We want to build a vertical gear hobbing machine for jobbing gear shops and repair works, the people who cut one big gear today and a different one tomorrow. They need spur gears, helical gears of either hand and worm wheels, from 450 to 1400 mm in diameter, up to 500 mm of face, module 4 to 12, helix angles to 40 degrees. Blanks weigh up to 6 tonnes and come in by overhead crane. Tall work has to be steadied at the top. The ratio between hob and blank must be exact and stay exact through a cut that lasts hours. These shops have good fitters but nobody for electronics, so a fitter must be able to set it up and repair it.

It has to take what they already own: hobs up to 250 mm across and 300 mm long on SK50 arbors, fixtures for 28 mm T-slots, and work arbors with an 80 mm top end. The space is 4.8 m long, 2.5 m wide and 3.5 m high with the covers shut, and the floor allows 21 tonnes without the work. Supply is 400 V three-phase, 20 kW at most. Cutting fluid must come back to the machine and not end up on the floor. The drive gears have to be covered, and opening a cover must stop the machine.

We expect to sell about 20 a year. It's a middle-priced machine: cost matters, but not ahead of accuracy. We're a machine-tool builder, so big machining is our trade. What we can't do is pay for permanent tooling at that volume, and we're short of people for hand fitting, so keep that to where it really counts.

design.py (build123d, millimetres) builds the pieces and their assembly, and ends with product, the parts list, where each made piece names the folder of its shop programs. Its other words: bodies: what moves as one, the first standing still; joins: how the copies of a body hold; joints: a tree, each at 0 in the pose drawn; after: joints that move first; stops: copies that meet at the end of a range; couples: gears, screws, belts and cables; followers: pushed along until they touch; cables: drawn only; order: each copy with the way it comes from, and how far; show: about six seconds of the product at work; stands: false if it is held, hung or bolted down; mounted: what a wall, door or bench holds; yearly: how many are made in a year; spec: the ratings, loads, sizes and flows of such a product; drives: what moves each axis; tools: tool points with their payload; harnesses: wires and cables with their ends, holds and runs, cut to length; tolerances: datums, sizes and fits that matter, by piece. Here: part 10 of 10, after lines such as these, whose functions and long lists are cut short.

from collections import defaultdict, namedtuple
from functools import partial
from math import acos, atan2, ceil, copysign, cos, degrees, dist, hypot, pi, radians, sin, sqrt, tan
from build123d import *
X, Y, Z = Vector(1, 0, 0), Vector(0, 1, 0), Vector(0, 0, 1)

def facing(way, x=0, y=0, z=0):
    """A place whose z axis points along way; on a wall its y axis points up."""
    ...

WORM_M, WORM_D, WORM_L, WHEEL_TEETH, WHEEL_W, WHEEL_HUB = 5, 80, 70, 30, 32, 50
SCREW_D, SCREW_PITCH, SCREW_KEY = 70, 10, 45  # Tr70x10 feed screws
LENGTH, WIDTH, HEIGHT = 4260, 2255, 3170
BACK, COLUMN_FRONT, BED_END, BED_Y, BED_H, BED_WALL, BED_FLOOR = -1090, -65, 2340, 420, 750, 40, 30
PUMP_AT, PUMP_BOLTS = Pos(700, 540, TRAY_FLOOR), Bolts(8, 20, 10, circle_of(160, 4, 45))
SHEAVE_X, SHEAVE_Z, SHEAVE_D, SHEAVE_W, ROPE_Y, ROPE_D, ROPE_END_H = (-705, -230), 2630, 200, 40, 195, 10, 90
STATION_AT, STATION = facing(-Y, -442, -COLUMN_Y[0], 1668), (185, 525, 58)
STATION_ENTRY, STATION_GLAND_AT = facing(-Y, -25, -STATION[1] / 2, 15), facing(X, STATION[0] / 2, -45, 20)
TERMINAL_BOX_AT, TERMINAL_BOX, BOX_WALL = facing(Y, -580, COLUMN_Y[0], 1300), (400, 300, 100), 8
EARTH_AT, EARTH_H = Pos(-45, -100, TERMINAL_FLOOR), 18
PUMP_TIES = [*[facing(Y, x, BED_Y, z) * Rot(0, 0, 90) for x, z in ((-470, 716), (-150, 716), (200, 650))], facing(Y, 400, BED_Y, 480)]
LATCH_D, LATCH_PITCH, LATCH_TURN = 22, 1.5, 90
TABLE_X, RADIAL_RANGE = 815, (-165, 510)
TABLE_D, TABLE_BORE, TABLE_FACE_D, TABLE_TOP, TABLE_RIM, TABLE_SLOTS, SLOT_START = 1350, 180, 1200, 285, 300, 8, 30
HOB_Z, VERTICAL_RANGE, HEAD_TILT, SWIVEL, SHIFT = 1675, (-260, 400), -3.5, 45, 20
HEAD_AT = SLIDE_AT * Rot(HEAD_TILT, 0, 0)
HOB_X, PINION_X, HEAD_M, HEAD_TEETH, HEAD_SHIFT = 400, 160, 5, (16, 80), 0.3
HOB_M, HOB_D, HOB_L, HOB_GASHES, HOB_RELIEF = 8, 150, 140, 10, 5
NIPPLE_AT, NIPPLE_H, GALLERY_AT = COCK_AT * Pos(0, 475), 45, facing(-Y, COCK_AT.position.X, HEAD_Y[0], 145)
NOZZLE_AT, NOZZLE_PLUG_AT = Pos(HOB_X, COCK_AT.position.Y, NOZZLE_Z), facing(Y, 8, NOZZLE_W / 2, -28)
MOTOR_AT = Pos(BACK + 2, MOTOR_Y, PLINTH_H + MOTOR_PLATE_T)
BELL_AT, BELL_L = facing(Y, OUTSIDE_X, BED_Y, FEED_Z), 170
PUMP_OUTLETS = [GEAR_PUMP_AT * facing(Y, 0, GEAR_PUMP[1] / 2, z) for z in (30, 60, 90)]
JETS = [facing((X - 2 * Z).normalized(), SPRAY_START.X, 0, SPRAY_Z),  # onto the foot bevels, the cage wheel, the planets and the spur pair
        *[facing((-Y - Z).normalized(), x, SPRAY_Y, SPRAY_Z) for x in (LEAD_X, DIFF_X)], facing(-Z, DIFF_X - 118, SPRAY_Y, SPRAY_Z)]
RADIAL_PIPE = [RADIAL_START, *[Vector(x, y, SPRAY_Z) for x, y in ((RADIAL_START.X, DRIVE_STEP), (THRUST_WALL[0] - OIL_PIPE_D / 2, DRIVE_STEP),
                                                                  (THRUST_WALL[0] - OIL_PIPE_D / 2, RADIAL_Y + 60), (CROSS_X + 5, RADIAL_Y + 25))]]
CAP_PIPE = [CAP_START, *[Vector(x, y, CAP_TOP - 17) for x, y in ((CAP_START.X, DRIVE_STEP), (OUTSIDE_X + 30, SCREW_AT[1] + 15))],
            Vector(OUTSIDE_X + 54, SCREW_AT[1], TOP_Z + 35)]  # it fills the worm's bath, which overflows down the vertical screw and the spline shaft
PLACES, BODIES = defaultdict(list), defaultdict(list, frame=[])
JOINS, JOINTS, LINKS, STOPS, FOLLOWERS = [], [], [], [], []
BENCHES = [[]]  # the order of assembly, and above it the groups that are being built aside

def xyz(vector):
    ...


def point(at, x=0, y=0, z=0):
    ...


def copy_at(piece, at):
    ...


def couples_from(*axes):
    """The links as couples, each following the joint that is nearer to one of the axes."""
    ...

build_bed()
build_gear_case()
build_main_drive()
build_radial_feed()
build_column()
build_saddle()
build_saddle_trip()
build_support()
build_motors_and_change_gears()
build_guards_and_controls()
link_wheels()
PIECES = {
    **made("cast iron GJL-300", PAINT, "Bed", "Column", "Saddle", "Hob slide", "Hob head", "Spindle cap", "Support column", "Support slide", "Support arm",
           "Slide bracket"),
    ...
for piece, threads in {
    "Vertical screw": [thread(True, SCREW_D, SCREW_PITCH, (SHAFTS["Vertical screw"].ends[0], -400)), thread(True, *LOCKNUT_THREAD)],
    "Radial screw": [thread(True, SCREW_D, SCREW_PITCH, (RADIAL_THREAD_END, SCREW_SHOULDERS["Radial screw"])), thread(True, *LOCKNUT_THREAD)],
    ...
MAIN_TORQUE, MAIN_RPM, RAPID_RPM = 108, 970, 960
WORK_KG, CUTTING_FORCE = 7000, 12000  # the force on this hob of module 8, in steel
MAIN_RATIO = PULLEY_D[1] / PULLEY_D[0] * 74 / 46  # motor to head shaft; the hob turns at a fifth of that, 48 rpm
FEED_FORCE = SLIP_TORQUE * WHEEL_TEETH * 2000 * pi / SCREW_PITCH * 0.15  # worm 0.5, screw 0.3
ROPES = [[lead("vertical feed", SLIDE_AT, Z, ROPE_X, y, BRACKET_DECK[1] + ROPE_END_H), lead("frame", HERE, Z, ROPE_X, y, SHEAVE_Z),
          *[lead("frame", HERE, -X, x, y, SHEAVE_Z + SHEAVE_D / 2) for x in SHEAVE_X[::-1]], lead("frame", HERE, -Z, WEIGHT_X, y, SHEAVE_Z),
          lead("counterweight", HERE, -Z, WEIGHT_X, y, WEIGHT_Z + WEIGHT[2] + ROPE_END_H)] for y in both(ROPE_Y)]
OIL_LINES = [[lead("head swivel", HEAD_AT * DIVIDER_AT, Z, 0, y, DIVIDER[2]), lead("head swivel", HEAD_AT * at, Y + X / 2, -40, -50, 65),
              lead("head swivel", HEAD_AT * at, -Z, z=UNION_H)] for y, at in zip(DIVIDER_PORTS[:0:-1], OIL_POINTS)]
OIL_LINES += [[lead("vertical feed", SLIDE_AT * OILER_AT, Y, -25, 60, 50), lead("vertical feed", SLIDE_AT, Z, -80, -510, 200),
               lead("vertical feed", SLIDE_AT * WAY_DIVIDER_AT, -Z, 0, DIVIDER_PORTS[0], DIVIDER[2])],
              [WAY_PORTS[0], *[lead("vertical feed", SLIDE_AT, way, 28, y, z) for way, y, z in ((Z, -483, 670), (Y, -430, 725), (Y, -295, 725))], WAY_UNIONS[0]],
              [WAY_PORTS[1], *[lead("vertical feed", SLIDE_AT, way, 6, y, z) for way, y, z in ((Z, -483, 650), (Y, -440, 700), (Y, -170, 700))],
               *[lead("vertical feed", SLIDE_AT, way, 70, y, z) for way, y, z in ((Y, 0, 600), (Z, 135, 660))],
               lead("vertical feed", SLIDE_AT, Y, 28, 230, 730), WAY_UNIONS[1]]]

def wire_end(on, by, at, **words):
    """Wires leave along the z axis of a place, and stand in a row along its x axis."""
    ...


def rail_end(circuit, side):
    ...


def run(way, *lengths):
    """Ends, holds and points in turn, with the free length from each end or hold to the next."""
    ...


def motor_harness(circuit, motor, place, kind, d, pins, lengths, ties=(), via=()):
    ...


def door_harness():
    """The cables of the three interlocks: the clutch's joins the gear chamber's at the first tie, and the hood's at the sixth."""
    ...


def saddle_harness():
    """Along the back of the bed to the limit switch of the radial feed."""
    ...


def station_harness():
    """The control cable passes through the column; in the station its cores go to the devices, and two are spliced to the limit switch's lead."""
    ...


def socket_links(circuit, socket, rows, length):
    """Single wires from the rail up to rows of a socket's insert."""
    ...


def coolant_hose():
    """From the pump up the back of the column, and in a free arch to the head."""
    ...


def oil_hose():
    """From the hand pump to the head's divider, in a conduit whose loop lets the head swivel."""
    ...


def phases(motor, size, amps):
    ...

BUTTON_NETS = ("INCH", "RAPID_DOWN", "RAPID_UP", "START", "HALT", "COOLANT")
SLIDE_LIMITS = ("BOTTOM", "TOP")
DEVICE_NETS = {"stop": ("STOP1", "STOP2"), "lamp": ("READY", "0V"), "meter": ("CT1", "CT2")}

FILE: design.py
CORES = {  # net, mm2, colour, amps
    "main motor": [*phases(1, 6, 23), ("PTC1", 0.75, "white", 0.01), ("PTC2", 0.75, "red", 0.01), ("BRAKE3", 0.75, "violet", 0.5), ("BRAKE4", 0.75, "orange", 0.5)],
    "rapid motor": [*phases(2, 2.5, 11), ("BRAKE1", 0.75, "white", 0.5), ("BRAKE2", 0.75, "red", 0.5)],
    "pump": phases(3, 1.5, 1),
    "doors": [core for net in ("CHAMBER", "HOOD", "CLUTCH") for core in (("+24V", 0.34, "brown", 0.1), ("0V", 0.34, "blue", 0.1), (net, 0.34, "black", 0.1))],
    "saddle": [(net, 0.75, "black", 1) for net in ("+24V", "INNER", "OUTER")],
    "station": [(net, 0.75, "black", 1) for net in ("+24V", *BUTTON_NETS, *sum(DEVICE_NETS.values(), ()), *SLIDE_LIMITS)]}
HARNESSES = [
    motor_harness("main motor", "Main motor-1", MOTOR_AT, "4x6+4x0.75 motor cable", 15.5, 8, (137, 370, 460), via=([-760, 480, 660], [-900, 510, 730])),
    motor_harness("rapid motor", "Rapid motor-1", BELL_AT * Pos(0, 0, BELL_L), "4x2.5+2x0.75 motor cable", 11, 8, (137, 370, 540),
                  via=([-550, 480, 640], [-440, 600, 650])),
    motor_harness("pump", "Coolant pump-1", PUMP_AT, "4x1.5 motor cable", 9.4, 4, (140, 370, 135, 330, 368, 298, 358), PUMP_TIES),
    door_harness(),
    saddle_harness(),
    station_harness(),
    {"name": "Earth", "runs": [run(["rail", "stud"], 67)], "wires": [["PE", "rail.1", "stud.1", "6 mm2 green-yellow"]],
     "ends": {"rail": rail_end("earth", -1), "stud": wire_end("Earth stud-1", "ring M6", TERMINAL_BOX_AT * EARTH_AT * facing(Y, z=EARTH_H) * Rot(0, 0, 90))}},
    socket_links("main motor", "power", [-17], 115),
    socket_links("rapid motor", "power", [0], 110),
    socket_links("pump", "power", [17], 125),
    socket_links("doors", "safety", (-15, -5), 105),
    socket_links("saddle", "control", [12], 120),
    socket_links("station", "control", (-15, -5), 105),
    coolant_hose(),
    oil_hose(),
]

product = {
    "name": "Vertical gear hobbing machine, 1600 mm",
    "yearly": 20,
    "pieces": PIECES,
    "bodies": BODIES,
    "joins": JOINS,
    "joints": JOINTS,
    "stops": STOPS,
    "couples": couples_from("head shaft", "pinion shaft", "vertical feed", "radial feed", "head swivel", "hob shift", "support slide", "cage")
    + [{"follows": "counterweight", "drive": "vertical feed", "ratio": -1, "cable": True}],
    "followers": FOLLOWERS,
    "drives": [
        {"joint": "head shaft", "by": ["Main motor-1", "Main motor shaft-1"], "rated": round(0.9 * MAIN_TORQUE * MAIN_RATIO),
         "peak": round(1.8 * MAIN_TORQUE * MAIN_RATIO), "speed": round(6 * MAIN_RPM / MAIN_RATIO), "brake": True},
        {"joint": "vertical feed", "by": ["Rapid motor-1", "Rapid motor shaft-1"], "rated": round(FEED_FORCE, -3), "peak": round(FEED_FORCE, -3),
         "speed": round(RAPID_RPM / 60 / WHEEL_TEETH * SCREW_PITCH), "brake": True},
        # through the radial clutch, which stands open here, this motor moves the saddle with the same force and speed
    ],
    "tools": [{"on": "Table-1", "at": [TABLE_X, 0, BED_H + TABLE_TOP], "payload_kg": WORK_KG}, {"on": "Hob arbor-1", "at": [HOB_X, 0, HOB_Z], "payload_kg": 80}],
    # Each of these pairs is aligned and screwed down; its dowel holes are then reamed through both pieces
    "tolerances": {"together": [["Column", "Bed"], ["Gear case", "Bed"], ["Feed box", "Bed"], ["Column cap", "Column"], ["Cap lid", "Column cap"],
                                ["Index wheel", "Table"], ["Support column", "Saddle"], ["Slide bracket", "Hob slide"], ["Swivel wheel", "Hob head"],
                                ["Drum cover", "Hob head"]]},
    "stands": False,
    "mounted": ["Bed-1"],
    # A cabinet that stands apart (isolator, fuses, contactors, overloads, safety relay, 24 V supply) plugs into the terminal box behind the column.
    # Power socket, 400 V three-phase: main motor 23 A with its thermistors and brake (4 x 6 + 4 x 0.75 mm2, fuse 25 A aM), rapid motor 11 A with its
    # brake (4 x 2.5 + 2 x 0.75, fuse 16 A aM; 2 A for each brake), coolant pump 1 A (4 x 1.5, fuse 2 A aM).
    # Control socket, 24 V, fuse 2 A: six buttons, emergency stop, lamp, the ammeter's transformer and the hob slide's two limits (16 x 0.75), and the
    # saddle's two limits (3 x 0.75). Safety socket, 24 V, fuse 1 A: the switches of gear chamber and hood, which like the emergency stop drop all
    # contactors and so apply both brakes, and that of the feed clutch, which bars the rapid motor and lifts its brake while the clutch is shut
    # (3 x 0.34 each). The red button drops both motors. An open limit drops the main motor, and the rapid motor's contactor for that direction only.
    "cables": [{"d": d, "finish": "steel", "through": way} for d, ways in ((ROPE_D, ROPES), (6, OIL_LINES)) for way in ways],
    "harnesses": [{**harness, "after": copy_at("Gland M12", STATION_AT * STATION_GLAND_AT)} for harness in HARNESSES],
    "order": BENCHES[0],
    "show": [
        {"move": {"radial feed": 400, "vertical feed": 330, "lock pin": 140, "right door latch": LATCH_TURN}, "seconds": 1.2},
        {"move": {"head swivel": 30, "support arm": 90, "right door": 90}, "seconds": 1},
        {"move": {"head swivel": 0, "support arm": 0, "right door": 0}, "seconds": 1},
        {"move": {"radial feed": 100, "vertical feed": 150, "support slide": -150, "lock pin": 0, "right door latch": 0}, "seconds": 0.8},
        {"move": {"head shaft": 7200, "vertical feed": -150}, "seconds": 3.5, "steady": True},
    ],
    "spec": {
        "size": [LENGTH, WIDTH, HEIGHT],
        "grams": 18500000,
        "volts": 400,
        "watts": 17000,
        "work": [{"drive": "head shaft", "by": "motor", "out": "hob spindle", "travel": 360 * HEAD_TEETH[0] / HEAD_TEETH[1], "newtons": CUTTING_FORCE * HOB_D / 2,
                  "rated": round(900 * MAIN_TORQUE * MAIN_RATIO)}],
        "loads": [{"on": "Table-1", "newtons": WORK_KG * 9.81, "way": [0, 0, -1], "at": [TABLE_X, 0, BED_H + TABLE_TOP]},
                  {"on": "Hob-1", "newtons": CUTTING_FORCE, "way": [0, 0, 1], "at": [HOB_X + HOB_D / 2, 0, HOB_Z]}],
        "flows": [{"of": "coolant", "bar": 1, "in": xyz(point(HEAD_AT * NIPPLE_AT, z=NIPPLE_H - 5)), "out": xyz(point(HEAD_AT * NOZZLE_AT, z=-20)), "bore": 12,
                   "open": {"coolant cock": 0}, "shut": {"coolant cock": 90}},
                  *[{"of": "mineral oil", "bar": 3, "in": xyz(at.position), "out": xyz(end), "bore": 5}
                    for at, end in zip(PUMP_OUTLETS, (JETS[-1].position, CAP_PIPE[-1] - X + Z, RADIAL_PIPE[-1] + X + Y))]],
        "mates": [["Hob spindle-1", "SK50 spindle"], ["Hob arbor-1", "hob arbor 40"], ["Table-1", "T-slot 28"],
                  ["Motor bell-1", "IEC 132 B5 bell"], ["Motor plate-1", "IEC 160L base"]],
    },
}
